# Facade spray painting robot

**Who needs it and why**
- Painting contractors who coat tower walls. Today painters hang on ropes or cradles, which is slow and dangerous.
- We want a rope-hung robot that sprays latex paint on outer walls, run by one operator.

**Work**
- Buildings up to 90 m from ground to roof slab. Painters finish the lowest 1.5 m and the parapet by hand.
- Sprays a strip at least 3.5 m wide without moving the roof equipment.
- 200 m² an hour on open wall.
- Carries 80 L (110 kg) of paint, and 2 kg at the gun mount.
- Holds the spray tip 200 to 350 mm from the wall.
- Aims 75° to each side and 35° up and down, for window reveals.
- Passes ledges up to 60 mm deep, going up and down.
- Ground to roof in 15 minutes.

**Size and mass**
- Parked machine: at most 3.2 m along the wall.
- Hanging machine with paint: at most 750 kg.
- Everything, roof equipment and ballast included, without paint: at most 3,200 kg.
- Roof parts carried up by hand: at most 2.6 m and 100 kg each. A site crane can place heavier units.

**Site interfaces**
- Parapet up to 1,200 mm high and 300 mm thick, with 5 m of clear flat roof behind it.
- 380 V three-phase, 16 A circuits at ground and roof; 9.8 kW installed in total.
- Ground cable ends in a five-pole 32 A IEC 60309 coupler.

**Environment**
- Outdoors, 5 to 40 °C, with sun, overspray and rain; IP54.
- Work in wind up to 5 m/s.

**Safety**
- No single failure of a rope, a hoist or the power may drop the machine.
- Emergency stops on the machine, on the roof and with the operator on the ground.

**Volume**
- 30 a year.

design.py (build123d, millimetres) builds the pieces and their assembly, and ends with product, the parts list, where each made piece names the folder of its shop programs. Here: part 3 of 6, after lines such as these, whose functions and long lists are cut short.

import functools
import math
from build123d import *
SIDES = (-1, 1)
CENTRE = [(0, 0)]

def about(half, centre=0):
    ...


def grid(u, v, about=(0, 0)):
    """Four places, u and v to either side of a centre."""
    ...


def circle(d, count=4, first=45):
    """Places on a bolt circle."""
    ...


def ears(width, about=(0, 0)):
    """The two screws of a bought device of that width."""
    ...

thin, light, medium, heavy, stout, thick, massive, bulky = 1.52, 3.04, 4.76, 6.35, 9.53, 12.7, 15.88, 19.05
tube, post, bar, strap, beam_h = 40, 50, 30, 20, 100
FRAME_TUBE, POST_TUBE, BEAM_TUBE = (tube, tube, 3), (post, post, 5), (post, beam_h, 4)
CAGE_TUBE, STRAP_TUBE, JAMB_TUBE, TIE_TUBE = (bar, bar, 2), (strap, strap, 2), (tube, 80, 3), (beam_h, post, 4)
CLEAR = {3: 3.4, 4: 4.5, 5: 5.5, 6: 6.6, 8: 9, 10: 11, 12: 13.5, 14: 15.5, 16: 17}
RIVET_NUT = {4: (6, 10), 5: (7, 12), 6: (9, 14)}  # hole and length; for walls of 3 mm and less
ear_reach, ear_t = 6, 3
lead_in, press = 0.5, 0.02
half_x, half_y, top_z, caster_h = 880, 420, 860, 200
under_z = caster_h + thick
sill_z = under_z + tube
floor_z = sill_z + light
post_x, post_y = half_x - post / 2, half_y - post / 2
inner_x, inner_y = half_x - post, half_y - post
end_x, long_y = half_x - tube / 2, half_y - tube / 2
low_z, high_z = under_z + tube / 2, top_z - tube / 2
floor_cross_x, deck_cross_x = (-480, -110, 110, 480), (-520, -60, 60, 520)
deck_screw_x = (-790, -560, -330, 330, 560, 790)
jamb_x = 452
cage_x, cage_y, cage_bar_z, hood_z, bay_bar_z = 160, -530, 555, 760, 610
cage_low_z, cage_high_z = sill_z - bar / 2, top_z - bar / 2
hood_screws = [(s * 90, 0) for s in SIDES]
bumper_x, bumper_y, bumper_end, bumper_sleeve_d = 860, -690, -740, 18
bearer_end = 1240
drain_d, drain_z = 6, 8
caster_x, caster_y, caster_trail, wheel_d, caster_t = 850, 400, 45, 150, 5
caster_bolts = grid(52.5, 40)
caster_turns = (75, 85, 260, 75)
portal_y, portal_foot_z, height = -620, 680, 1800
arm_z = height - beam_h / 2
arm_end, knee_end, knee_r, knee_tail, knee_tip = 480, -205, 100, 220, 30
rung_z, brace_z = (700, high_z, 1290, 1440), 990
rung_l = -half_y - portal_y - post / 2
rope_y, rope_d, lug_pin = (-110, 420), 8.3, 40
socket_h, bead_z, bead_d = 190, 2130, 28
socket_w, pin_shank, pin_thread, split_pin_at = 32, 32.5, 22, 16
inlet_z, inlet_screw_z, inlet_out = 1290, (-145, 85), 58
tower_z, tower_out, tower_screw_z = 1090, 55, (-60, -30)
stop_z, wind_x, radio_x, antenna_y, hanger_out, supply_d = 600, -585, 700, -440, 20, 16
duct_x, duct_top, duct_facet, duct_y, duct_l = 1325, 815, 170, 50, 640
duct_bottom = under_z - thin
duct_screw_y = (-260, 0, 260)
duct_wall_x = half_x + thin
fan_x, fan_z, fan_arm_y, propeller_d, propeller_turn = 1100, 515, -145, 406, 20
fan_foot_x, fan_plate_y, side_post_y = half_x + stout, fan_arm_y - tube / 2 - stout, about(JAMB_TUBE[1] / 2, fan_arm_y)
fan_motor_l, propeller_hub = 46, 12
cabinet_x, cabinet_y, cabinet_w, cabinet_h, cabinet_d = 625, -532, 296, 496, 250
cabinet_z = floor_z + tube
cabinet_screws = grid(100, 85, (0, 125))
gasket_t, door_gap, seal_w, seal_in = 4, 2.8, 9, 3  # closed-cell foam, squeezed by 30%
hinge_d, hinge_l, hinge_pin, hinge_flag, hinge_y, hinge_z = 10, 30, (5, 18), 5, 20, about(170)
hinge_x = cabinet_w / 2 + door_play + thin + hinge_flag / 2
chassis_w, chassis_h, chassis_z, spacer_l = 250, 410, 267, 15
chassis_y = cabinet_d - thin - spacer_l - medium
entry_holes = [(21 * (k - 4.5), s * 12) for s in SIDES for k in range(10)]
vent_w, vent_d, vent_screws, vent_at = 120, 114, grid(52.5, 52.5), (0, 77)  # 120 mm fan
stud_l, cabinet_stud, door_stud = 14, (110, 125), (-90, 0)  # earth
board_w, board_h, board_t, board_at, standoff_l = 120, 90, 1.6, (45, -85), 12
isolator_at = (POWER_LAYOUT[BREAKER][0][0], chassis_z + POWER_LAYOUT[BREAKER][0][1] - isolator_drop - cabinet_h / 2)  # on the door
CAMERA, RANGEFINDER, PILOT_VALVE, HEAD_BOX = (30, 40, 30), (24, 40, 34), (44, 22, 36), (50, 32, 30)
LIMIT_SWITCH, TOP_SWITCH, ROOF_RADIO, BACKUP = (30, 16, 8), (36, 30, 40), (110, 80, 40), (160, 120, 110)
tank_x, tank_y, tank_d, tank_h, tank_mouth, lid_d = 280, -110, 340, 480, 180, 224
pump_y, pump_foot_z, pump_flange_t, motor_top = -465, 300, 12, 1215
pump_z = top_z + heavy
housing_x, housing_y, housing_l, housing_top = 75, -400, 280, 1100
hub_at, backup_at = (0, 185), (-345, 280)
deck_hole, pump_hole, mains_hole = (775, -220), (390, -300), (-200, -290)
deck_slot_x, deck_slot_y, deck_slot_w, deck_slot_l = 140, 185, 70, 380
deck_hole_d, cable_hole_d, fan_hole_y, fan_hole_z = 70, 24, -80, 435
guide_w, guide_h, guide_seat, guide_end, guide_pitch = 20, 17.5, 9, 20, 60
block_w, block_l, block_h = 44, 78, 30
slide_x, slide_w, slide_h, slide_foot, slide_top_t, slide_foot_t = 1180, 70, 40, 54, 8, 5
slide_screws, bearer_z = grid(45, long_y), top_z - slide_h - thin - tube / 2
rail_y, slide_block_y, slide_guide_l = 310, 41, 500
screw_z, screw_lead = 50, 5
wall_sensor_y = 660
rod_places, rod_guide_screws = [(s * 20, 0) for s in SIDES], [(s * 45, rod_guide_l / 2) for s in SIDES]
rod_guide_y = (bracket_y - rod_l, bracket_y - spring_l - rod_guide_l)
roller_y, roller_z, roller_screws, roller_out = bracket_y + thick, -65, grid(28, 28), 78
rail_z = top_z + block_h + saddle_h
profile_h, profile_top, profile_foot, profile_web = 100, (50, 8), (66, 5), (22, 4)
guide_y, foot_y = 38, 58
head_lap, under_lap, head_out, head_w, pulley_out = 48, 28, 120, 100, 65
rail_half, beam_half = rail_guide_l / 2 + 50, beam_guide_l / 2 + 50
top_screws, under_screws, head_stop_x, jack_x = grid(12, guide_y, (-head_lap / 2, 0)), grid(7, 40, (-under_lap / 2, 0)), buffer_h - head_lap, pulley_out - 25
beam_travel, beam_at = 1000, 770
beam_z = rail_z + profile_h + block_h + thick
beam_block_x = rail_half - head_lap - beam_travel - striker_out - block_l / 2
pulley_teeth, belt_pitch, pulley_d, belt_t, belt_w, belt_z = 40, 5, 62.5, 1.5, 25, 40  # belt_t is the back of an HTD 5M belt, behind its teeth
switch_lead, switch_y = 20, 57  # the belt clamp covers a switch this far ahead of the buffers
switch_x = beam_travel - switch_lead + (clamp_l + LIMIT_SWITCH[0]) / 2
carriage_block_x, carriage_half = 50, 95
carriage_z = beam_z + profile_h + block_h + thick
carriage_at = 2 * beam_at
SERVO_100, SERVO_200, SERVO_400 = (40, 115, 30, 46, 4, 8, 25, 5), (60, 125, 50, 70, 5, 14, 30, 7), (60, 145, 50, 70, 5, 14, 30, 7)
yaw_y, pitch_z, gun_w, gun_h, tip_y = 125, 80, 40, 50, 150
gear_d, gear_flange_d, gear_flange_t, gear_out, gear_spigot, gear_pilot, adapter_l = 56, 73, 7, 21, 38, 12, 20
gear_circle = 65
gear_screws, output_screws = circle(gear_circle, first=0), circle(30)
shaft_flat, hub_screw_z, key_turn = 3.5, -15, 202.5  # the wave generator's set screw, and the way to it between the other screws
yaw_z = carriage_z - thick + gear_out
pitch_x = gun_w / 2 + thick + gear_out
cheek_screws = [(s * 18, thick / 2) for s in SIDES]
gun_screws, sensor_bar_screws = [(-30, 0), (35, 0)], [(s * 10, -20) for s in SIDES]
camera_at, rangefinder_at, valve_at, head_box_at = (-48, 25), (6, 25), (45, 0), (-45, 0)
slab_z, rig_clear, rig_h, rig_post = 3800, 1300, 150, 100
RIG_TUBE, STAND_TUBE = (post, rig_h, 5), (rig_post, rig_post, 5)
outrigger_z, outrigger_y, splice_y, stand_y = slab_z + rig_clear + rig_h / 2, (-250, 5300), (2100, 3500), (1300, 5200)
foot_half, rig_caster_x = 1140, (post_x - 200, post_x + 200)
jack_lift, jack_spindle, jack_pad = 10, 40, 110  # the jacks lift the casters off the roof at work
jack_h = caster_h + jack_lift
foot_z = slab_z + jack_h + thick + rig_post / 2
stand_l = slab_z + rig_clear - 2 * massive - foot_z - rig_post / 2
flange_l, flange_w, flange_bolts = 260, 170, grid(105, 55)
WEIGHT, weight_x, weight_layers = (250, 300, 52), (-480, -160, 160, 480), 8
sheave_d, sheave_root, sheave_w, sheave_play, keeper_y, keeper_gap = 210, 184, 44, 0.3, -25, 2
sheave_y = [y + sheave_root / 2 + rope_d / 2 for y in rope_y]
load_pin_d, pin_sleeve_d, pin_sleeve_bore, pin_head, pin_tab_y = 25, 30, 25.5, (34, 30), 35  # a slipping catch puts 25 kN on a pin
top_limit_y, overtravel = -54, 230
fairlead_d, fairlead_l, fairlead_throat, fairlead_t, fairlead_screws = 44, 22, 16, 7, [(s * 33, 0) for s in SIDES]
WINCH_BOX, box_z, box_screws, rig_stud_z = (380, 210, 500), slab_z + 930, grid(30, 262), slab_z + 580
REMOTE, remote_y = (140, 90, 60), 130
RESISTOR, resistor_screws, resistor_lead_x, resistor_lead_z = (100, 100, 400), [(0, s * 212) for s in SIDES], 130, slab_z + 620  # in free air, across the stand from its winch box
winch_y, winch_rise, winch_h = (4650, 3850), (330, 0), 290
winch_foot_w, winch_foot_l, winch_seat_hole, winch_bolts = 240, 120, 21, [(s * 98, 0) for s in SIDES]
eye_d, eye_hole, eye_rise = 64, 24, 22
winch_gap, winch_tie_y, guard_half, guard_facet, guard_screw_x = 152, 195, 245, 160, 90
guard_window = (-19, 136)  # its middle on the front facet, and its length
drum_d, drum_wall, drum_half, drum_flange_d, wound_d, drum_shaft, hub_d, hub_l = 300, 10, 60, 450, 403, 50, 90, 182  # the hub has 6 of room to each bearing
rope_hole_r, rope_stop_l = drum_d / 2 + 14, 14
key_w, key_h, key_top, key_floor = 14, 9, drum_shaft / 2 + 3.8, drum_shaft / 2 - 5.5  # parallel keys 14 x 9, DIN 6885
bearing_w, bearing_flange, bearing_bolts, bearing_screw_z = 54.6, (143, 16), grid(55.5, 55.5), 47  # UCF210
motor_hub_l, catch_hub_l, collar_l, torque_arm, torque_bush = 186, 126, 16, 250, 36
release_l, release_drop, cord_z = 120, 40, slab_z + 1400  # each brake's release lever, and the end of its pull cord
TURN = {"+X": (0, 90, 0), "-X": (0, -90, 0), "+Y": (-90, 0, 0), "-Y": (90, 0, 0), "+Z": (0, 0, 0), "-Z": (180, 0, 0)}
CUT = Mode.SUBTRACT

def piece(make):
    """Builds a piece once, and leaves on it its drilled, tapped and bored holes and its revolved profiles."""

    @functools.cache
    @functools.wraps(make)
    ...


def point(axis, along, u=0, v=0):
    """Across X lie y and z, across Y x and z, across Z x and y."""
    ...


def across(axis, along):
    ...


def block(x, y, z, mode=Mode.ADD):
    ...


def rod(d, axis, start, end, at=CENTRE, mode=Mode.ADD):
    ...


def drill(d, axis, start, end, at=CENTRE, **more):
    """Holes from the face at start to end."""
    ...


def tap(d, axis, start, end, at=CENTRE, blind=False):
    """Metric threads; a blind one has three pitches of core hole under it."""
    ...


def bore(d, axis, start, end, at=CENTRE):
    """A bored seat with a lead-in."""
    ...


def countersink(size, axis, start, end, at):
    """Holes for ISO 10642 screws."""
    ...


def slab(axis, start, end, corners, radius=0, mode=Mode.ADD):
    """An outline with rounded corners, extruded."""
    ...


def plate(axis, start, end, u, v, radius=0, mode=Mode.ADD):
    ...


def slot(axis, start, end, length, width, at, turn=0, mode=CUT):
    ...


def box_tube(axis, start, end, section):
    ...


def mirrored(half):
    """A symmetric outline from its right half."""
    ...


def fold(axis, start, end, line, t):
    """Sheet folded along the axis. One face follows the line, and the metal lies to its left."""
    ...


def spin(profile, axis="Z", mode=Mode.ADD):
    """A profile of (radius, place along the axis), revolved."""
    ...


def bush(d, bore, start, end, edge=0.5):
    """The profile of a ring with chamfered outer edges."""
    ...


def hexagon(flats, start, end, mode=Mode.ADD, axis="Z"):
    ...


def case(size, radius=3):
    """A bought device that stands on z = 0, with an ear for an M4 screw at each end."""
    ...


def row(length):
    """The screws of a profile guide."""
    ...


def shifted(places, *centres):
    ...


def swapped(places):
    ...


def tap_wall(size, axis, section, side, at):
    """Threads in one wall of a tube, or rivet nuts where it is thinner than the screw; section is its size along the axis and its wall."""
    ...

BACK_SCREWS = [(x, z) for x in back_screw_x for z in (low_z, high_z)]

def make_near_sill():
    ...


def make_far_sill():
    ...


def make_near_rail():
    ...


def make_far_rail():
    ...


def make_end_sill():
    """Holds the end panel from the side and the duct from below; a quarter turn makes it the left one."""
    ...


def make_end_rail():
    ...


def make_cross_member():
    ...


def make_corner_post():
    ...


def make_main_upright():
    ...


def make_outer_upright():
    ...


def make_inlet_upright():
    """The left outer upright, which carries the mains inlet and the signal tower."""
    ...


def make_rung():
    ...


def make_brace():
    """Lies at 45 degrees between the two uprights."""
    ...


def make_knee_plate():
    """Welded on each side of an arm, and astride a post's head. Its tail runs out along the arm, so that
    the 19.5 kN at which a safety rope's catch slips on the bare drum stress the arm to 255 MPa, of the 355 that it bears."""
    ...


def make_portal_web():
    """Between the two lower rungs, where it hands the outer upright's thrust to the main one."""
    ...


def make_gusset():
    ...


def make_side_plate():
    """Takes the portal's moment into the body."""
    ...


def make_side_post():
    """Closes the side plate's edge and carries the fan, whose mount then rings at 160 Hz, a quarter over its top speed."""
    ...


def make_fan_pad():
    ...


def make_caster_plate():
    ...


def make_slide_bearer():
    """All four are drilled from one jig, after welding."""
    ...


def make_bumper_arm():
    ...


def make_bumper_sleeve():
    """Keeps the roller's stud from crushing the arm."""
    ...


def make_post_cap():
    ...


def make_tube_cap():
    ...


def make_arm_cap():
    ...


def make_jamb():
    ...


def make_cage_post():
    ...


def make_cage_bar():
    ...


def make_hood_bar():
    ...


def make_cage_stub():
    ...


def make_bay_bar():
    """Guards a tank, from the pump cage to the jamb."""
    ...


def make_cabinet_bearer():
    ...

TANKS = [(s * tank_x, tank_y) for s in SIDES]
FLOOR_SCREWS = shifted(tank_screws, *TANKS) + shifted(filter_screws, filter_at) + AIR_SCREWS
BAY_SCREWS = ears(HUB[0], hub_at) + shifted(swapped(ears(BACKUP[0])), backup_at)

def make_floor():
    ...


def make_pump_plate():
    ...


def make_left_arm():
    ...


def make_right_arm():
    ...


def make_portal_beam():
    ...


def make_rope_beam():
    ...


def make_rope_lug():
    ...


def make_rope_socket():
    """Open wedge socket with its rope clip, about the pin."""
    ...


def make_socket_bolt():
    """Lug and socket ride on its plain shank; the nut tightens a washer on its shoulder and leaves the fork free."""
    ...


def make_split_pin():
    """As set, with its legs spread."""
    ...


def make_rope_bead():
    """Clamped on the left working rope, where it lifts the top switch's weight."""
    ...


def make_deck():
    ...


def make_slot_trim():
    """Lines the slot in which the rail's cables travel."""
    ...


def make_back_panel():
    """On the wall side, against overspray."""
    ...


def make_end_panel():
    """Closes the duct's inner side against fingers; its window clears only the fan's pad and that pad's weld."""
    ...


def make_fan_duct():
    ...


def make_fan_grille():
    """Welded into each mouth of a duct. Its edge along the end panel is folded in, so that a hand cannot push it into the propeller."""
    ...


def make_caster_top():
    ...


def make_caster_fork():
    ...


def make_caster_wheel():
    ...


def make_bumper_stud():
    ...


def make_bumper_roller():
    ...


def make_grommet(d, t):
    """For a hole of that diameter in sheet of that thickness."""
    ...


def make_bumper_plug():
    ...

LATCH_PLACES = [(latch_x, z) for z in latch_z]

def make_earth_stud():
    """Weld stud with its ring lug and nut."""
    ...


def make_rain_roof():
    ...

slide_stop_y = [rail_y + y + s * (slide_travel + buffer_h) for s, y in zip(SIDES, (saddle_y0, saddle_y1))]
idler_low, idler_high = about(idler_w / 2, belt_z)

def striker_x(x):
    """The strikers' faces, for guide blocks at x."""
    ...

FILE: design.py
@piece
def make_wrist_gear():
    """Circular spline and the crossed-roller bearing's outer ring, about the flange's face."""
    r, flange, back = gear_d / 2 - 0.02, gear_flange_d / 2, -gear_flange_t
    with BuildPart() as p:
        spin([(17, back - 4), (gear_spigot / 2 - 0.02, back - 4), (gear_spigot / 2 - 0.02, back), (flange, back), (flange, 0), (r, 0), (r, gear_out - 1),
              (22, gear_out - 1), (22, 17), (24, 15), (22, 13), (22, 10), (17, 10)])
        drill(CLEAR[4], "Z", 0, back, gear_screws)
    return p.part


@piece
def make_wrist_output():
    """Flexspline and output flange."""
    with BuildPart() as p:
        spin([(0, 10.1), (16, 10.1), (16, -10), (16.9, -10), (16.9, 10.1), (21.9, 10.1), (21.9, 13.05), (23.85, 15), (21.9, 16.95), (21.9, gear_out),
              (gear_pilot / 2 - 0.02, gear_out), (gear_pilot / 2 - 0.02, gear_out + 3), (0, gear_out + 3)])
        tap(4, "Z", gear_out, gear_out - 9, output_screws)
    return p.part


@piece
def make_wave_generator():
    with BuildPart() as p:
        spin([(4, -20), (8, -20), (8, -10), (15.9, -10), (15.9, -3), (4, -3)])
        tap(4, "X", 8, 3, [(0, hub_screw_z)])
    return p.part


@piece
def make_wrist_adapter():
    """A key reaches the wave generator's set screw along its x axis; a plug closes that hole."""
    r, recess, pilot = gear_flange_d / 2, gear_spigot / 2, SERVO_100[2] / 2
    with BuildPart() as p:
        spin([(pilot + 0.5, -adapter_l), (r - 0.5, -adapter_l), (r, 0.5 - adapter_l), (r, -0.5), (r - 0.5, 0), (recess + 0.5, 0), (recess, -0.5),
              (recess, -4.5), (pilot, -4.5), (pilot, 0.5 - adapter_l)])
        drill(CLEAR[4], "Z", -adapter_l, 0, circle(gear_circle, first=-key_turn))
        tap(4, "Z", -adapter_l, 10 - adapter_l, circle(SERVO_100[3], first=45 - key_turn), blind=True)
        drill(5, "X", r, pilot - 1, [(0, hub_screw_z + gear_flange_t)])
        tap(6, "X", r, r - 8, [(0, hub_screw_z + gear_flange_t)], blind=True)
    return p.part


@piece
def make_yaw_foot():
    with BuildPart() as p:
        plate("Z", 0, thick, (-24, pitch_x - thick), about(28))
        drill(gear_pilot, "Z", thick, 0, ream=True)
        countersink(4, "Z", thick, 0, output_screws)
        tap(5, "X", pitch_x - thick, pitch_x - thick - 14, cheek_screws, blind=True)
    return p.part


@piece
def make_yaw_cheek():
    r = gear_flange_d / 2 + 3.5
    with BuildPart() as p:
        with BuildSketch(across("X", -thick)):
            Polygon((-28, 0), (28, 0), (r, pitch_z), (-r, pitch_z), align=None)
            with Locations((0, pitch_z)):
                Circle(r)
        extrude(amount=thick)
        bore(gear_d, "X", 0, -thick, [(0, pitch_z)])
        tap(4, "X", 0, -thick, shifted(gear_screws, (0, pitch_z)))
        drill(CLEAR[5], "X", 0, -thick, cheek_screws)
    return p.part


@piece
def make_gun_mount():
    with BuildPart() as p:
        plate("X", 0, thick, (-40, 45), about(22), 8)
        drill(gear_pilot, "X", 0, thick, ream=True)
        countersink(4, "X", 0, thick, output_screws)
        tap(5, "X", 0, thick, gun_screws)
    return p.part


nose_d, nose_end = 22.2, tip_y - 38
NOSE_THREAD = {"d": nose_d, "pitch": 1.814, "from": [0, nose_end - 12, 0], "to": [0, nose_end, 0]}  # 7/8-14 UNF


@piece
def make_spray_gun():
    """Air-opened, spring-closed airless gun, about the pitch axis."""
    with BuildPart() as p:
        plate("Y", -42, 55, about(gun_w / 2), about(gun_h / 2), 4)
        spin([(0, -58), (17, -58), (18, -42), (14, 55), (14, 75), (nose_d / 2, 78), (nose_d / 2, nose_end), (0, nose_end)], "Y")
        rod(16, "X", -gun_w / 2 - 14, 0, [(5, -8)])
        drill(CLEAR[5], "X", *about(gun_w / 2), gun_screws)
        tap(4, "Z", gun_h / 2, gun_h / 2 - 8, sensor_bar_screws)
    p.part.threads = [{"male": True, **NOSE_THREAD}]
    return p.part


@piece
def make_tip_guard():
    """On the gun's 7/8-14 nose, with the reversible tip."""
    with BuildPart() as p:
        rod(32, "Y", nose_end - 12, tip_y - 20)
        rod(nose_d, "Y", nose_end - 12, nose_end, mode=CUT)
        slab("X", *about(8), [(tip_y - 22, -14), (tip_y, -26), (tip_y, -18), (tip_y - 18, -4), (tip_y - 18, 4), (tip_y, 18), (tip_y, 26), (tip_y - 22, 14)])
        rod(10, "X", -28, 0, [(tip_y - 30, 0)])
    p.part.threads = [{"male": False, **NOSE_THREAD}]
    return p.part


@piece
def make_sensor_bar():
    with BuildPart() as p:
        plate("Z", 0, heavy, (-76, 31), (-28, 46), 6)
        drill(CLEAR[4], "Z", heavy, 0, sensor_bar_screws)
        tap(4, "Z", heavy, 0, ears(CAMERA[0], camera_at) + ears(RANGEFINDER[0], rangefinder_at))
    return p.part


# ---------------------------------------------------------------- roof rig
# It comes up in bolted parts under 2.4 m long and 90 kg, but for the four winches, which the site's crane sets on by their eyes.
# It rolls from strip to strip on casters, and works on four screw jacks. Its weight holds 1.6 times the moment of two stalled winches


@piece
def make_outrigger():
    """Two of these lie side by side, with the sheaves between them; a stalled winch (15 kN) bends them to 175 MPa."""
    with BuildPart() as p:
        box_tube("Y", outrigger_y[0], splice_y[0] - massive, RIG_TUBE)
        drill(pin_sleeve_d, "X", *about(post / 2), [(y, 0) for y in sheave_y])
        tap_wall(5, "X", (post, RIG_TUBE[2]), 1, [(y + pin_tab_y, 0) for y in sheave_y])
    return p.part


@piece
def make_middle_outrigger():
    with BuildPart() as p:
        box_tube("Y", splice_y[0] + massive, splice_y[1] - massive, RIG_TUBE)
    return p.part


@piece
def make_rear_outrigger():
    with BuildPart() as p:
        box_tube("Y", splice_y[1] + massive, outrigger_y[1], RIG_TUBE)
    return p.part


@piece
def make_outrigger_sleeve():
    with BuildPart() as p:
        spin(bush(pin_sleeve_d - 0.1, pin_sleeve_bore, *about(post / 2)))
    return p.part


@piece
def make_rig_flange():
    with BuildPart() as p:
        plate("Z", 0, massive, about(flange_l / 2), about(flange_w / 2), 12)
        rod(CLEAR[16] + 1, "Z", 0, massive, flange_bolts, CUT)
    return p.part


@piece
def make_tip_plate():
    """Closes an outrigger, and holds a radio out over the facade."""
    with BuildPart() as p:
        plate("Z", 0, medium, about(rig_h / 2 - 1), about(1.5 * post - 1), 9)
        tap(4, "Z", medium, 0, ears(ROOF_RADIO[0]))
    return p.part


def stand():
    box_tube("Z", 0, stand_l, STAND_TUBE)
    drill(drain_d, "X", rig_post / 2, rig_post / 2 - STAND_TUBE[2], [(0, drain_z)])


@piece
def make_stand():
    with BuildPart() as p:
        stand()
    return p.part


@piece
def make_rear_stand():
    with BuildPart() as p:
        stand()
        for side, screws in ((1, box_screws), (-1, resistor_screws)):
            tap_wall(5, "Y", STAND_TUBE[1:], side, shifted(screws, (0, box_z - foot_z - rig_post / 2)))
    return p.part


@piece
def make_stand_foot():
    """Ties a left and a right stand together at the ropes' spacing."""
    with BuildPart() as p:
        box_tube("X", *about(foot_half), STAND_TUBE)
    return p.part


@piece
def make_rig_jack():
    """Flange and nut of a screw jack, straight under a stand."""
    with BuildPart() as p:
        plate("Z", -caster_t, 0, about(67), about(54), 10)
        rod(70, "Z", -120, -caster_t)
        rod(jack_spindle, "Z", -120, -caster_t, mode=CUT)
        drill(CLEAR[10], "Z", 0, -caster_t, caster_bolts)
    return p.part


@piece
def make_rig_jack_foot():
    """Its spindle, with a hexagon for the spanner, on a swivel pad."""
    with BuildPart() as p:
        spin([(0, -jack_h), (jack_pad / 2, -jack_h), (jack_pad / 2, 12 - jack_h), (jack_spindle / 2, 28 - jack_h), (jack_spindle / 2, -35), (0, -35)])
        hexagon(46, 32 - jack_h, 56 - jack_h)
    return p.part


@piece
def make_weight_post():
    """A padlock through its head keeps the weights on."""
    stack = weight_layers * WEIGHT[2]
    with BuildPart() as p:
        box_tube("Z", 0, stack + 40, FRAME_TUBE)
        drill(drain_d, "X", *about(tube / 2), [(0, drain_z)])
        drill(12, "X", *about(tube / 2), [(0, stack + 15)])
    return p.part


@piece
def make_counterweight():
    w, length, h = WEIGHT
    with BuildPart() as p:
        plate("Z", 0, h, about(w / 2), about(length / 2), 20)
        plate("Z", 0, h, about(tube / 2 + 1), about(tube / 2 + 1), 5, CUT)
        slot("Z", 0, h, 110, 28, [(0, s * (length / 2 - 40)) for s in SIDES])
    return p.part


@piece
def make_rope_guide():
    """Ties the pair of tubes under a sheave, and carries its fairlead and its top switch."""
    with BuildPart() as p:
        plate("Z", -heavy, 0, about(1.5 * post - 10), (-150, 18), 4)
        slot("Z", -heavy, 0, 2 * fairlead_d + 32, 32, [(0, fairlead_d)], 90)
        tap(5, "Z", -heavy, 0, fairlead_screws)
        tap(4, "Z", -heavy, 0, swapped(ears(TOP_SWITCH[0], (top_limit_y, 0))))
    return p.part


@piece
def make_fairlead():
    """Keeps the rope in the sheave's groove; its throat is one arc from mouth to mouth, so a swaying rope meets no edge."""
    with BuildPart() as p:
        slot("Z", 0, fairlead_t, 2 * fairlead_screws[1][0] + 20, fairlead_d, CENTRE, 0, Mode.ADD)
        rod(fairlead_d, "Z", 0, fairlead_l)
        with BuildSketch(Plane.XZ) as throat:
            Rectangle((fairlead_throat + fairlead_l) / 2, fairlead_l, align=Align.MIN)
            with Locations(((fairlead_throat + fairlead_l) / 2, fairlead_l / 2)):
                Circle(fairlead_l / 2, mode=CUT)
        revolve(throat.sketch, Axis.Z, mode=CUT)
        drill(CLEAR[5], "Z", fairlead_t, 0, fairlead_screws)
    return p.part


@piece
def make_rope_keeper():
    """Bridges the sheave where the rope arrives, a quarter of the rope's diameter off its rims."""
    rim = math.sqrt((sheave_d / 2) ** 2 - (-keeper_y - heavy / 2) ** 2) - rig_h / 2
    window, foot = round(rim + keeper_gap, 1), 1.5 * post - 10
    with BuildPart() as p:
        slab("Y", *about(heavy / 2), mirrored([(foot, 0), (foot, 15), (post / 2 + 10, window + 15)]), 2)
        plate("Y", *about(heavy), about(post / 2 + 2), (-10, window), 2, CUT)
    return p.part


@piece
def make_top_switch():
    """Held shut by a weight that hangs round the rope; the rising bead or socket lifts it."""
    rope = [(-top_limit_y, 0)]
    with BuildPart() as p:
        case(TOP_SWITCH)
        rod(4, "Z", 0, overtravel - 20, [(TOP_SWITCH[0] / 2 - 4, 0)])
        rod(96, "Z", overtravel - 30, overtravel, rope)
        rod(rope_d + 4, "Z", 0, overtravel, rope, CUT)
    return p.part


@piece
def make_sheave():
    """Its groove is 1.5 rope diameters deep, and its rims leave no gap beside them for the rope."""
    r, root, w = sheave_d / 2, sheave_root / 2, sheave_w / 2
    half = [(26, 16), (36, 16), (40, 6), (root - 14, 6), (root - 4, w), (r, w), (r, 10), (root + 2, 4.4), (root, 2)]
    with BuildPart() as p:
        spin([*half, *[(u, -v) for u, v in reversed(half)]], "X")
    return p.part


@piece
def make_sheave_hub():
    """Inner rings and spacers of its two ball bearings."""
    with BuildPart() as p:
        rod(51.8, "X", *about(16))
        rod(30, "X", *about(post / 2 - sheave_play))
        drill(load_pin_d + 0.1, "X", *about(post / 2))
    return p.part


@piece
def make_load_pin():
    """The sheave's plain axle, which weighs the rope's pull; a tab under its head keeps it in and from turning."""
    with BuildPart() as p:
        spin([(0, -3 * post - 4), (load_pin_d / 2 - 2, -3 * post - 4), (load_pin_d / 2, -3 * post - 1), (load_pin_d / 2, 0), (pin_head[0] / 2, 0), (pin_head[0] / 2, pin_head[1]), (0, pin_head[1])])
        plate("Z", 0, 5, about(10), (0, pin_tab_y + 10), 4)
        drill(CLEAR[5], "Z", 5, 0, [(0, pin_tab_y)])
    return p.part


def winch_foot_outline(t):
    plate("Z", 0, t, about(winch_foot_w / 2), about(winch_foot_l / 2), 10)


@piece
def make_winch_seat():
    """Lies across the rear outrigger; its wide holes take up what both weldments stray."""
    with BuildPart() as p:
        winch_foot_outline(massive)
        rod(winch_seat_hole, "Z", 0, massive, winch_bolts, CUT)
    return p.part


@piece
def make_winch_foot():
    with BuildPart() as p:
        winch_foot_outline(bulky)
        tap(16, "Z", 0, bulky, winch_bolts)
    return p.part


@piece
def make_winch_post():
    """Lifts the working winch, so that its rope clears the safety winch."""
    with BuildPart() as p:
        box_tube("Z", 0, winch_rise[0], STAND_TUBE)
    return p.part


@piece
def make_winch_tie():
    with BuildPart() as p:
        box_tube("X", *about(winch_gap), TIE_TUBE)
        tap_wall(4, "Y", (TIE_TUBE[0], TIE_TUBE[2]), 1, [(s * guard_screw_x, 0) for s in SIDES])
    return p.part


def winch_outline(half, base):
    """From the rear tie, over the drum, to the front one."""
    flat = half - guard_facet
    return mirrored([(half, base), (half, flat), (flat, half)])


@piece
def make_winch_cheek():
    """Carries a bearing inside and a torque arm outside, closes the guard's end, and has two lifting eyes."""
    half = guard_half + 6
    eyes = [(s * (half - guard_facet), half + eye_rise) for s in SIDES]
    with BuildPart() as p:
        slab("X", 0, thick, winch_outline(half, -winch_h - 10), 12)
        slot("X", 0, thick, eye_d + 4 * eye_rise, eye_d, shifted(eyes, (0, -2 * eye_rise)), 90, Mode.ADD)
        rod(eye_hole, "X", 0, thick, eyes, CUT)
        rod(drum_shaft + 10, "X", 0, thick, mode=CUT)
        tap(14, "X", thick, 0, bearing_bolts)
        tap(16, "X", thick, 0, [(0, -torque_arm)])
    return p.part


GUARD_SCREWS = [(s * guard_screw_x, post / 2 - winch_h) for s in SIDES]

@piece
def make_drum_guard():
    """Closes the winch between its cheeks, but for a window as wide as the rope's travel."""
    outside = guard_half + thin
    facet = Location((0, guard_facet / 2 - outside, outside - guard_facet / 2), (45, 0, 0))
    with BuildPart() as p:
        fold("X", *about(winch_gap - 4), winch_outline(outside, 5 - winch_h), thin)
        with BuildSketch(facet):
            with Locations((0, guard_window[0])):
                RectangleRounded(2 * drum_half + 12, guard_window[1], 8)
        extrude(amount=2 * thin, both=True, mode=CUT)
        rod(CLEAR[4], "Y", *about(outside), GUARD_SCREWS, CUT)
    return p.part


@piece
def make_drum_pan():
    """Closes the winch from below, and drains it."""
    with BuildPart() as p:
        plate("Z", 0, light, about(winch_gap - 2), about(winch_tie_y - TIE_TUBE[0] / 2 + 20), 4)
        slot("Z", 0, light, 180, 8, [(0, y) for y in (-80, 0, 80)])
    return p.part


@piece
def make_drum_barrel():
    with BuildPart() as p:
        rod(drum_d, "X", *about(drum_half))
        rod(drum_d - 2 * drum_wall, "X", *about(drum_half), mode=CUT)
    return p.part


@piece
def make_end_flange():
    with BuildPart() as p:
        rod(drum_flange_d, "X", *about(stout / 2))
        rod(hub_d + 0.3, "X", *about(stout), mode=CUT)
        rod(12, "X", *about(stout), [(rope_hole_r, 0)], CUT)
    return p.part


drum_screw_x = hub_l / 2 - collar_l / 2


@piece
def make_drum_hub():
    """One bore through both flanges, so that welding cannot put two seats out of line; two set screws on the key hold it in line with its sheave."""
    r, (start, end) = drum_shaft / 2, about(hub_l / 2)
    with BuildPart() as p:
        spin([(r, start + 1), (r + 1, start), *bush(hub_d, 0, start, end, 1)[1:-1], (r + 1, end), (r, end - 1)])
        block((0, key_top), about(key_w / 2), (start, end), CUT)
        tap(8, "X", hub_d / 2, key_top, [(0, s * drum_screw_x) for s in SIDES])
    return p.part


axle_ends = (-winch_gap - thick - catch_hub_l, winch_gap + thick + motor_hub_l)
hub_screw_x = [x for s, end in zip(SIDES, axle_ends) for x in (end - s * collar_l / 2, s * (winch_gap - bearing_screw_z))]


@piece
def make_drum_axle():
    """Runs through catch, bearings, drum and gearbox."""
    with BuildPart() as p:
        spin(bush(drum_shaft - 0.03, 0, *axle_ends, 1.5), "X")
        block(axle_ends, about(key_w / 2), (-drum_shaft, -key_floor), CUT)
    return p.part


@piece
def make_drum_key():
    with BuildPart() as p:
        block(about(hub_l / 2 - 1), about(key_w / 2 - 0.02), (-key_floor - key_h, -key_floor))
    return p.part


@piece
def make_drum_bearing():
    """Self-aligning flange unit, about its back face."""
    w, t = bearing_flange
    with BuildPart() as p:
        plate("X", 0, t, about(w / 2), about(w / 2), 16)
        rod(115, "X", 0, 40)
        rod(64.2, "X", 0, 40, mode=CUT)
        drill(16, "X", t, 0, bearing_bolts)
    return p.part


@piece
def make_drum_ring():
    with BuildPart() as p:
        spin(bush(64, drum_shaft, 3, bearing_w), "X")
        tap(8, "Z", 32, 24, [(bearing_screw_z, 0)])
    return p.part


@piece
def make_wound_rope():
    """Seven layers of fourteen turns, 108 m, drawn as one ring"""
    with BuildPart() as p:
        rod(wound_d, "X", *about(drum_half))
        rod(drum_d, "X", *about(drum_half), mode=CUT)
        rod(rope_d, "X", 0, drum_half + stout + rope_stop_l, [(rope_hole_r, 0)])
    return p.part


@piece
def make_rope_stop():
    """Swaged on the rope's end, behind the drum's flange; three turns always stay on the barrel."""
    with BuildPart() as p:
        spin(bush(20, rope_d, 0, rope_stop_l, 1))
    return p.part


def shaft_mounting(length):
    """A unit that rides on the axle, about the cheek's outer face; a rubber bush in its torque arm takes up the run-out."""
    slab("X", 10, 22, mirrored([(30, -torque_arm - 25), (75, -60)]), 15)
    rod(44, "X", 0, torque_bush, [(0, -torque_arm)])
    rod(70.2, "X", 0, length, mode=CUT)
    drill(16.5, "X", torque_bush, 0, [(0, -torque_arm)])


motor_x, motor_foot, terminal_z = 105, 160, 290


def terminal_x(motor):
    return motor_x + motor[0] / 2 + 45


@piece
def make_winch_motor(motor):
    """Hollow-shaft bevel-helical gearbox with brake motor, encoder and the brake's release lever."""
    d, length = motor
    top = motor_foot + length
    with BuildPart() as p:
        plate("X", 10, motor_hub_l - collar_l, about(d / 2 + 15), (-d / 2 - 15, motor_foot), 30)
        rod(d, "Z", motor_foot - 40, top - length / 3, [(motor_x, 0)])
        rod(d + 10, "Z", top - length / 3, top, [(motor_x, 0)])
        block((motor_x, terminal_x(motor)), about(45), about(45, terminal_z))
        rod(12, "Y", 0, d / 2 + release_l + 10, [(motor_x, top - release_drop)])
        shaft_mounting(motor_hub_l)
    return p.part


@piece
def make_catch_housing():
    """Should rope, brake or gearing fail, its pawls fly out and a friction pack stops the drum."""
    with BuildPart() as p:
        rod(270, "X", 10, catch_hub_l - collar_l)
        block((35, 85), about(25), (0, 165))
        shaft_mounting(catch_hub_l)
    return p.part


@piece
def make_keyed_hub(length):
    """The hollow shaft of a gearbox or a catch, with its key."""
    with BuildPart() as p:
        spin(bush(70, drum_shaft, 4, length), "X")
        block((8, length - 2), about(key_w / 2 - 0.02), (-key_top, -key_floor - 0.2))
        tap(8, "Z", 35, 24, [(length - collar_l / 2, 0)])
    return p.part


@piece
def make_winch_box():
    """About the middle of its back; under the stop button are the recovery key and its buttons for up and down."""
    w, d, h = WINCH_BOX
    with BuildPart() as p:
        plate("Y", 0, d, about(w / 2), about(h / 2), 6)
        plate("Y", 0, ear_t, about(40), about(h / 2 + 22), 4)
        block(about(w), about(1, d - 20), about(h), CUT)
        plate("Y", d - 22, d - 18, about(w / 2 - 3), about(h / 2 - 3), 3)
        rod(28, "Y", d, d + 12, [(k * w / 5, h / 8) for k in (-1, 0, 1)])
        drill(CLEAR[5], "Y", ear_t, 0, box_screws)
    return p.part


@piece
def make_braking_resistor():
    """About the middle of its back; its touch guard is drawn without the perforations."""
    w, d, h = RESISTOR
    with BuildPart() as p:
        plate("Y", 0, d, about(w / 2), about(h / 2), 3)
        plate("Y", 0, ear_t, about(30), about(h / 2 + 22), 4)
        drill(CLEAR[5], "Y", ear_t, 0, resistor_screws)
    return p.part


@piece
def make_remote():
    """The operator takes it down to the ground; between jobs it lies on the left winch box."""
    w, d, h = REMOTE
    with BuildPart() as p:
        plate("Z", 0, h, about(w / 2), about(d / 2), 15)
        rod(12, "Z", h, h + 22, [(-45, 0), (-10, 0)])
    return p.part


# ---------------------------------------------------------------- standard fasteners


def standard(part, name):
    part.standard = name
    return part


@piece
def make_socket_screw(d, length):
    with BuildPart() as p:
        rod({3: 5.5, 4: 7, 5: 8.5, 6: 10, 8: 13, 10: 16, 14: 21}[d], "Z", 0, d)
        rod(d, "Z", -length, 0)
        hexagon({3: 2.5, 4: 3, 5: 4, 6: 5, 8: 6, 10: 8, 14: 12}[d], 0.45 * d, d, CUT)
    return standard(p.part, f"ISO4762 M{d}x{length}")


@piece
def make_button_screw(d, length):
    r, h = {4: 7.6, 5: 9.5, 6: 10.5}[d] / 2, 0.55 * d
    with BuildPart() as p:
        spin([(0, -length), (d / 2, -length), (d / 2, 0), (r, 0), (r, 0.15 * h), (0.9 * r, 0.4 * h), (0.42 * r, h), (0, h)])
    return standard(p.part, f"ISO7380 M{d}x{length}")


@piece
def make_countersunk_screw(d, length):
    with BuildPart() as p:
        spin([(0, -length), (d / 2, -length), (d / 2, -0.62 * d), (1.12 * d, 0), (0, 0)])
    return standard(p.part, f"ISO10642 M{d}x{length}")


@piece
def make_set_screw(d, length):
    with BuildPart() as p:
        rod(d, "Z", -length, 0)
    return standard(p.part, f"ISO4026 M{d}x{length}")


HEXAGONS = {6: (10, 4), 16: (24, 10)}


@piece
def make_bolt(d, length):
    with BuildPart() as p:
        hexagon(HEXAGONS[d][0], 0, HEXAGONS[d][1])
        rod(d, "Z", -length, 0)
    return standard(p.part, f"ISO4017 M{d}x{length}")


@piece
def make_nut(d):
    flats, h = {6: (10, 5.2), 12: (18, 10.8)}[d]
    with BuildPart() as p:
        hexagon(flats, 0, h)
        rod(d, "Z", 0, h, mode=CUT)
    return standard(p.part, f"ISO4032 M{d}")


WASHERS = {12: (24, 2.5), 16: (30, 3)}


@piece
def make_washer(d):
    with BuildPart() as p:
        rod(WASHERS[d][0], "Z", 0, WASHERS[d][1])
        rod(d + 1, "Z", 0, WASHERS[d][1], mode=CUT)
    return standard(p.part, f"ISO7089 M{d}")


@piece
def make_dowel(size):
    with BuildPart() as p:
        spin(bush(size[0], 0, 0, size[1]))
    return standard(p.part, f"ISO2338 {size[0]}x{size[1]}")


@piece
def make_rivet_nut(d, grip, head=0):
    """As set, with its bulge behind the wall; a spacer head limits a gasket's squeeze."""
    (hole, length), lead = RIVET_NUT[d], d / 2 + 0.3
    r, thread = hole / 2, d + 1 - length
    with BuildPart() as p:
        spin([(lead, 0), (r + lead_in, 0), (r, -lead_in), (r, -grip), (r + 1.2, -grip), (r + 1.2, -grip - 1.4), (r, -grip - 1.4), (r, -length),
              (d / 2, -length), (d / 2, thread), (lead, thread)])
        if head:
            spin(bush(hole + 3, 2 * lead, 0, head))
        tap(d, "Z", thread, -length)
    p.part.rivet = f"knurled rivet nut M{d}, " + (f"spacer head {head:g}" if head else "thin head")
    return p.part


@piece
def make_lock_nut(d):
    flats, h, top = {10: (16, 8.4, 11.4), 16: (24, 14.8, 19.6)}[d]
    with BuildPart() as p:
        hexagon(flats, 0, h)
        rod(0.9 * flats, "Z", h, top)
        rod(d, "Z", 0, top, mode=CUT)
    return standard(p.part, f"ISO7040 M{d}")


@piece
def make_standoff():
    with BuildPart() as p:
        rod(4.2, "Z", 0, standoff_l)
        rod(3, "Z", 0, standoff_l, mode=CUT)
    return standard(p.part, f"STANDOFF M3x{standoff_l}")


# ---------------------------------------------------------------- placing

placed = {}


def at(x=0, y=0, z=0, way="+Z", turn=0):
    """A place whose z axis looks that way, turned about it."""
    return Location((x, y, z), TURN[way]) * Location((0, 0, 0), (0, 0, turn))


def seats(way, level, pattern):
    """Places for screws whose heads look that way."""
    return [at(*point(way[1], level, *p), way) for p in pattern]


def within(frames, *places):
    return [f * p for f in frames for p in places]


def out(side, axis="X"):
    return "+-"[side < 0] + axis


def put(name, part, body, places):
    """Copies of a piece, on one body or each on its own."""
    places = places if isinstance(places, list) else [places]
    bodies = [body] if isinstance(body, str) else body
    placed[name] = [dict(name=f"{name}-{k + 1}", part=part, place=p, body=bodies[k * len(bodies) // len(places)]) for k, p in enumerate(places)]
    return [p * part for p in places]


def pair(name):
    return [f"left {name}", f"right {name}"]


def numbered(name, count):
    return [f"{name} {k + 1}" for k in range(count)]


if __name__ == "__main__":
    FLIP = Location((0, 0, 0), (0, 180, 0))
    HALVES = [at(turn=180), at()]
    FLIPS = [FLIP, at()]
    CORNERS = grid(caster_x, caster_y)
    SWIVELS = [at(x, y, caster_h, turn=t) for (x, y), t in zip(CORNERS, caster_turns)]
    POSTS = [at(s * post_x) for s in SIDES]
    LUGS = within(POSTS, *[at(0, y, height) for y in rope_y])
    SOCKET_PINS = within(LUGS, at(-socket_w / 2, 0, lug_pin, "-X"))
    BUMPERS = [at(s * bumper_x, bumper_y, sill_z) for s in SIDES]
    STOPS = within(POSTS, at(0, -half_y, stop_z, "-Y", 90))
    TOWER = at(-inner_x, portal_y, tower_z)
    INLET = at(-half_x, portal_y, inlet_z)
    DUCTS = within([at(0, duct_y)], *HALVES)
    FANS = [at(0, fan_arm_y, fan_z) * f for f in FLIPS]
    FAN_MOTORS = [at(s * fan_x, fan_plate_y, fan_z, "-Y") for s in SIDES]
    PROPELLERS = [f * at(z=fan_motor_l, turn=t) for f, t in zip(FAN_MOTORS, (propeller_turn, 90))]
    CABINETS = [at(s * cabinet_x, cabinet_y, cabinet_z) for s in SIDES]
    FRONTS = within(CABINETS, at(z=cabinet_h / 2))
    DOORS = [c * at(y=-door_gap) * f for c, f in zip(FRONTS, reversed(FLIPS))]
    DOOR_BODIES, LATCH_BODIES = pair("door"), numbered("latch", 4)
    HINGES = [f * at(s * hinge_x, hinge_y, z) for s, f in zip(SIDES, FRONTS) for z in hinge_z]
    LATCHES = within(DOORS, *[at(x, 0, z) for x, z in LATCH_PLACES])
    ISOLATOR = DOORS[0] * at(isolator_at[0], -thin, isolator_at[1])
    POWER, CONTROL = CHASSIS = within(CABINETS, at(0, chassis_y, chassis_z, "-Y"))
    INLET_VENTS, OUTLET_VENTS = within(CABINETS, at(*vent_at, way="-Z")), within(CABINETS, at(*vent_at, cabinet_h))
    CABINET_STUDS, DOOR_STUDS = within(CABINETS, at(*cabinet_stud, light)), within(DOORS, *seats("+Y", 0, [door_stud]))
    FRAME_STUD = at(entry_holes[0][0] - cabinet_x, 20, floor_z)
    TANK_FEET = [at(x, y, floor_z) for x, y in TANKS]
    VALVES = [f * at(turn=math.degrees(math.atan2(pump_y - tank_y, -x))) for f, (x, _) in zip(TANK_FEET, TANKS)]
    LIDS = within(TANK_FEET, at(z=tank_h + 2 * light + door_gap))
    PUMP, HOUSING = at(0, pump_y, pump_z), at(0, housing_y, pump_z)
    SLIDES = [at(s * slide_x, 0, top_z) for s in SIDES]
    SCREWS = within(SLIDES, at(z=screw_z))
    SADDLES = within(SLIDES, at(0, rail_y, block_h))
    FENDERS, ROLLERS = pair("fender"), within(SLIDES, at(0, roller_y, roller_z))
    RODS, ROD_GUIDES = within(SLIDES, *[at(x, 0, roller_z) for x, _ in rod_places]), within(SLIDES, *[at(0, y, roller_z) for y in rod_guide_y])
    SLIDE_STOPS = within(SLIDES, *[at(y=y, turn=-90 * s) for s, y in zip(SIDES, slide_stop_y)])
    RAIL, BEAM, CARRIAGE = at(0, rail_y, rail_z), at(beam_at, rail_y, beam_z), at(carriage_at, rail_y, carriage_z)
    RAIL_HEADS, BEAM_HEADS = within([RAIL], *within(HALVES, at(rail_half))), within([BEAM], *within(HALVES, at(beam_half)))
    IDLER_HEADS = [RAIL_HEADS[0], *BEAM_HEADS]
    IDLERS, DRIVE = within(IDLER_HEADS, at(pulley_out)), RAIL_HEADS[1] * at(pulley_out)
    STUB, STUB_BEARING = DRIVE * at(z=idler_high), DRIVE * at(z=profile_h, way="-Z")
    HEAD_STOPS = within(RAIL_HEADS + BEAM_HEADS, at(head_stop_x, 0, profile_h + heavy, turn=180))
    STRIKERS = [stage * h * at(striker_x(x), 0, -thick) for stage, x in ((BEAM, beam_block_x), (CARRIAGE, carriage_block_x)) for h in HALVES]
    JACKS = within(IDLER_HEADS, at(jack_x), at(jack_x, 0, profile_h, "-Z"))
    CLAMPS = [at(beam_at, rail_y, rail_z + belt_z), at(carriage_at, rail_y, beam_z + belt_z)]
    ANCHOR_JAW = at(0, rail_y, beam_z + belt_z, turn=180)
    YAW = at(carriage_at, rail_y + yaw_y, yaw_z)
    GUN = YAW * at(z=pitch_z)
    WRIST = [YAW * at(z=-gear_out, turn=-90), GUN * at(pitch_x, way="-X", turn=180)]
    KEYED = within(WRIST, at(turn=key_turn))
    WRIST_SERVOS = [w * at(z=-gear_flange_t - adapter_l, turn=t) for w, t in zip(WRIST, (0, 90))]  # the pitch servo's plug looks up
    SENSOR_BAR = GUN * at(z=gun_h / 2 + heavy)
    RIGS = within(POSTS, at(z=outrigger_z))
    GUIDES = within(RIGS, *[at(0, y, -rig_h / 2) for y in rope_y])
    SHEAVES = within(RIGS, *[at(y=y) for y in sheave_y])
    LOAD_PINS = [rig * at(-s * 1.5 * post, y, way=out(-s)) for s, rig in zip(SIDES, RIGS) for y in sheave_y]
    FEET = [at(0, y, foot_z + rig_post / 2) for y in stand_y]
    RIG_CASTERS = [at(s * x, y, slab_z + jack_h) for y in stand_y for s in SIDES for x in rig_caster_x]
    RIG_JACKS = [at(s * post_x, y, slab_z + jack_h) for y in stand_y for s in SIDES]
    RIG_PLATES = [at(s * x, y, slab_z + jack_h) for y in stand_y for s in SIDES for x in (*rig_caster_x, post_x)]
    SEATS, SPLICES = within(RIGS, *[at(0, y, -rig_h / 2 - massive) for y in stand_y]), within(RIGS, *[at(y=y, way="+Y", turn=90) for y in splice_y])
    TIPS = within(RIGS, at(y=outrigger_y[0], way="-Y", turn=90))
    BOXES = within(POSTS, at(0, stand_y[1] + rig_post / 2, box_z))
    RESISTORS = within(BOXES, at(y=-rig_post, turn=180))
    REMOTE_AT, RIG_STUDS = BOXES[0] * at(0, remote_y, WINCH_BOX[2] / 2), within(BOXES, at(z=rig_stud_z - box_z, way="+Y"))
    DRUMS = ["left drum", "left take-up", "right drum", "right take-up"]
    WINCH_SEATS = within(RIGS, *[at(0, y + s * winch_tie_y, rig_h / 2) for y in winch_y for s in SIDES])
    WINCHES = within(RIGS, *[at(0, y, rig_h / 2 + massive + bulky + rise + winch_h) for y, rise in zip(winch_y, winch_rise)])
    INBOARD = [w * at(turn=180 * (w.position.X > 0)) for w in WINCHES]
    GEARS, CATCHES = [within(INBOARD, h * at(winch_gap + thick)) for h in reversed(HALVES)]
    BEARINGS = within(WINCHES, *within(HALVES, at(-winch_gap)))

    # Small devices, by the screws at their ears
    HANGER_AT, RADIO_AT = at(0, portal_y - post / 2, arm_z, "-Y"), at(radio_x, rope_y[0], height)
    WIND_AT, ANTENNA_AT = at(wind_x, portal_y, height), at(post_x, antenna_y, height, turn=90)
    WALL_SENSORS, BACKUP_AT = within(SLIDES, at(y=wall_sensor_y)), at(*backup_at, floor_z, turn=90)
    SWITCHES = [RAIL * at(s * switch_x, switch_y, profile_foot[1]) for s in SIDES]
    TOP_SWITCHES = within(GUIDES, at(0, top_limit_y, -heavy, "-Z", -90))
    FAIRLEADS = within(GUIDES, at(z=-heavy, way="-Z"))

    def ear_seats(size, *places):
        return within(places, *seats("+Z", ear_t, ears(size[0])))

    def devices(chassis_at, layout, size):
        return [chassis_at * at(u, v, turn=90) for u, v in layout[size]]

    def device_seats(chassis_at, layout):
        return [s for size in layout for s in ear_seats(size, *devices(chassis_at, layout, size))]

    def guides(stage):
        return [stage * at(0, s * guide_y, profile_h) for s in SIDES]

    def blocks(stage, x):
        return [stage * at(u, v, -thick - block_h) for u, v in grid(x, guide_y)]

    def guide_seats(frames, length):
        return within(frames, *seats("+Z", guide_seat, [(x, 0) for x in row(length)]))

    SLIDE_GUIDES = within(SLIDES, at(0, rail_y, 0, turn=90))
    IDLER_BODIES = ["rail idler", *pair("beam idler")]
    cage = [at(s * cage_x) for s in SIDES]

    assembly = Compound(children=[
        # Body frame and portal
        *put("Near sill", make_near_sill(), "frame", at(0, -long_y, low_z)),  # Near sill
        *put("Far sill", make_far_sill(), "frame", at(0, long_y, low_z)),  # Far sill
        *put("Near rail", make_near_rail(), "frame", at(0, -long_y, high_z)),  # Near rail
        *put("Far rail", make_far_rail(), "frame", at(0, long_y, high_z)),  # Far rail
        *put("End sill", make_end_sill(), "frame", [at(-end_x, 0, low_z, "+X"), at(end_x, 0, low_z)]),  # End sill
        *put("End rail", make_end_rail(), "frame", [at(s * end_x, 0, high_z) * f for s, f in zip(SIDES, FLIPS)]),  # End rail
        *put("Cross member", make_cross_member(), "frame", [at(x, 0, low_z) for x in floor_cross_x] + [at(x, 0, high_z) for x in deck_cross_x]),  # Cross member
        *put("Corner post", make_corner_post(), "frame", within(POSTS, at(0, post_y, under_z))),  # Corner post
        *put("Main upright", make_main_upright(), "frame", within(POSTS, at(0, -post_y, under_z))),  # Main upright
        *put("Inlet upright", make_inlet_upright(), "frame", at(-post_x, portal_y, portal_foot_z)),  # Inlet upright
        *put("Outer upright", make_outer_upright(), "frame", at(post_x, portal_y, portal_foot_z)),  # Outer upright
        *put("Rung", make_rung(), "frame", within(POSTS, *[at(0, -half_y - rung_l / 2, z) for z in rung_z])),  # Rung
        *put("Brace", make_brace(), "frame", within(POSTS, at(0, -half_y - rung_l / 2, brace_z, turn=180) * Rot(45, 0, 0))),  # Brace
        *put("Portal web", make_portal_web(), "frame", within(POSTS, at(0, -half_y - rung_l / 2, sum(rung_z[:2]) / 2))),  # Portal web
        *put("Knee plate", make_knee_plate(), "frame", within(POSTS, *[at(s * (post + heavy) / 2) for s in SIDES])),  # Knee plate
        *put("Gusset", make_gusset(), "frame", within(POSTS, at(0, -inner_y, top_z))),  # Gusset
        *put("Side plate", make_side_plate(), "frame", [at(s * end_x) for s in SIDES]),  # Side plate
        *put("Side post", make_side_post(), "frame", [at(s * end_x, fan_arm_y, sill_z) for s in SIDES]),  # Side post
        *put("Fan pad", make_fan_pad(), "frame", within(FANS, at(half_x))),  # Fan pad
        *put("Caster plate", make_caster_plate(), "frame", [at(x, y, caster_h) for x, y in CORNERS]),  # Caster plate
        *put("Slide bearer", make_slide_bearer(), "frame", within(HALVES, *[at(slide_x, s * long_y, bearer_z) for s in SIDES])),  # Slide bearer
        *put("Bumper arm", make_bumper_arm(), "frame", within(BUMPERS, at(z=-tube / 2))),  # Bumper arm
        *put("Bumper sleeve", make_bumper_sleeve(), "frame", within(BUMPERS, at(z=-tube / 2))),  # Bumper sleeve
        *put("Post cap", make_post_cap(), "frame", within(POSTS, at(0, post_y, top_z - light), at(0, portal_y, portal_foot_z, "-Z"))),  # Post cap
        *put("Tube cap", make_tube_cap(), "frame", within(HALVES, *[at(bearer_end, s * long_y, bearer_z, "+X") for s in SIDES])),  # Tube cap
        *put("Jamb", make_jamb(), "frame", [at(s * jamb_x, -half_y - JAMB_TUBE[1] / 2, under_z) for s in SIDES]),  # Jamb
        *put("Cage post", make_cage_post(), "frame", within(cage, at(0, cage_y, cage_low_z - bar / 2))),  # Cage post
        *put("Cage bar", make_cage_bar(), "frame", [at(0, cage_y, z) for z in (cage_low_z, cage_bar_z, cage_high_z)]),  # Cage bar
        *put("Hood bar", make_hood_bar(), "frame", at(0, cage_y, hood_z)),  # Hood bar
        *put("Cage stub", make_cage_stub(), "frame", within(cage, *[at(0, cage_y + bar / 2, z) for z in (cage_low_z, bay_bar_z, cage_high_z)])),  # Cage stub
        *put("Bay bar", make_bay_bar(), "frame", [at(s * (jamb_x - tube / 2 + cage_x + bar / 2) / 2, -half_y - strap, bay_bar_z) for s in SIDES]),  # Bay bar
        *put("Floor", make_floor(), "frame", at(z=sill_z)),  # Floor
        *put("Cabinet bearer", make_cabinet_bearer(), "frame", within(CABINETS, *[at(x, 0, -tube / 2) for x, _ in cabinet_screws[::2]])),  # Cabinet bearer
        *put("Pump plate", make_pump_plate(), "frame", at(z=top_z)),  # Pump plate
        *put("Panel nut", make_rivet_nut(5, FRAME_TUBE[2]), "frame", seats("+Z", top_z, [(x, s * long_y) for x in deck_screw_x for s in SIDES]) + seats("+Y", half_y, BACK_SCREWS)),  # Panel nut
        *put("Duct nut", make_rivet_nut(5, FRAME_TUBE[2]), "frame", within(DUCTS, *seats("+X", half_x, [(y, z) for y in duct_screw_y for z in (low_z, high_z)]), *seats("-Z", under_z, [(end_x, y) for y in duct_screw_y]))),  # Duct nut
        *put("Bearer nut", make_rivet_nut(6, FRAME_TUBE[2]), "frame", within(SLIDES, *seats("+Z", -slide_h - thin, slide_screws)) + within(CABINETS, *seats("+Z", 0, cabinet_screws))),  # Bearer nut
        *put("Floor nut", make_rivet_nut(6, light), "frame", seats("+Z", floor_z, FLOOR_SCREWS)),  # Floor nut
        *put("Hub nut", make_rivet_nut(4, light), "frame", seats("+Z", floor_z, BAY_SCREWS)),  # Hub nut
        *put("Hood nut", make_rivet_nut(4, CAGE_TUBE[2]), "frame", seats("+Z", hood_z + bar / 2, shifted(hood_screws, (0, cage_y)))),  # Hood nut
        *put("Frame stud", make_earth_stud(), "frame", FRAME_STUD),  # Frame stud
        # Top frame
        *put("Left arm", make_left_arm(), "frame", at(-post_x, 0, arm_z)),  # Left arm
        *put("Right arm", make_right_arm(), "frame", at(post_x, 0, arm_z)),  # Right arm
        *put("Portal beam", make_portal_beam(), "frame", at(0, portal_y, arm_z)),  # Portal beam
        *put("Rope beam", make_rope_beam(), "frame", at(0, rope_y[0], arm_z)),  # Rope beam
        *put("Arm cap", make_arm_cap(), "frame", within(POSTS, at(0, arm_end, arm_z, "+Y"), at(0, portal_y - post / 2, arm_z, "-Y"))),  # Arm cap
        *put("Rope lug", make_rope_lug(), "frame", LUGS),  # Rope lug
        *put("Rope socket", make_rope_socket(), "frame", within(LUGS, at(z=lug_pin))),  # Rope socket
        *put("Socket bolt", make_socket_bolt(), "frame", SOCKET_PINS),  # Socket bolt
        *put("Socket washer", make_washer(12), "frame", within(SOCKET_PINS, at(z=-pin_shank, way="-Z"))),  # Socket washer
        *put("Socket nut", make_nut(12), "frame", within(SOCKET_PINS, at(z=-pin_shank - WASHERS[12][1], way="-Z"))),  # Socket nut
        *put("Split pin", make_split_pin(), "frame", within(SOCKET_PINS, at(z=-pin_shank - split_pin_at, way="+Y"))),  # Split pin
        *put("Rope bead", make_rope_bead(), "frame", at(-post_x, rope_y[0], bead_z)),  # Rope bead
        # Casters and bumpers
        *put("Caster top", make_caster_top(), "frame", [at(x, y, caster_h) for x, y in CORNERS]),  # Caster top
        *put("Caster fork", make_caster_fork(), numbered("fork", 4), SWIVELS),  # Caster fork
        *put("Caster wheel", make_caster_wheel(), numbered("wheel", 4), within(SWIVELS, at(caster_trail, 0, wheel_d / 2 - caster_h))),  # Caster wheel
        *put("Caster screw", make_socket_screw(10, 16), "frame", seats("-Z", caster_h - caster_t, shifted(caster_bolts, *CORNERS))),  # Caster screw
        *put("Bumper stud", make_bumper_stud(), "frame", BUMPERS),  # Bumper stud
        *put("Bumper roller", make_bumper_roller(), pair("bumper"), within(BUMPERS, at(z=50))),  # Bumper roller
        *put("Bumper nut", make_lock_nut(10), "frame", within(BUMPERS, at(z=-tube, way="-Z"))),  # Bumper nut
        *put("Bumper plug", make_bumper_plug(), "frame", [at(s * bumper_x, bumper_end, low_z, "-Y") for s in SIDES]),  # Bumper plug
        # Panels, ducts and fans
        *put("Deck", make_deck(), "frame", at(z=top_z)),  # Deck
        *put("Deck grommet", make_grommet(deck_hole_d, thin), "frame", seats("+Z", top_z, [(s * deck_hole[0], deck_hole[1]) for s in SIDES])),  # Deck grommet
        *put("Pump grommet", make_grommet(cable_hole_d, thin), "frame", seats("+Z", top_z, [pump_hole, mains_hole])),  # Pump grommet
        *put("Slot trim", make_slot_trim(), "frame", at(deck_slot_x, deck_slot_y, top_z)),  # Slot trim
        *put("Fan grommet", make_grommet(cable_hole_d, thin), "frame", [at(s * half_x, fan_hole_y, fan_hole_z, out(s)) for s in SIDES]),  # Fan grommet
        *put("Rain roof", make_rain_roof(), "frame", [at(s * deck_screw_x[4], 0, top_z + thin) for s in SIDES]),  # Rain roof
        *put("Deck screw", make_button_screw(5, 16), "frame", [s for y, z in ((long_y, thin), (-long_y, thin + light)) for s in seats("+Z", top_z + z, [(x, y) for x in deck_screw_x])]),  # Deck screw
        *put("Back panel", make_back_panel(), "frame", at(y=half_y)),  # Back panel
        *put("Back screw", make_button_screw(5, 16), "frame", seats("+Y", half_y + thin, BACK_SCREWS)),  # Back screw
        *put("End panel", make_end_panel(), "frame", [at(s * (half_x + thin / 2)) for s in SIDES]),  # End panel
        *put("Panel screw", make_button_screw(5, 16), "frame", within(DUCTS, *seats("+X", duct_wall_x, [(y, low_z) for y in duct_screw_y]))),  # Panel screw
        *put("Fan duct", make_fan_duct(), "frame", DUCTS),  # Fan duct
        *put("Fan grille", make_fan_grille(), "frame", within(DUCTS, at(y=(light - duct_l) / 2), at(0, (duct_l - light) / 2, duct_bottom + duct_top, "-Z"))),  # Fan grille
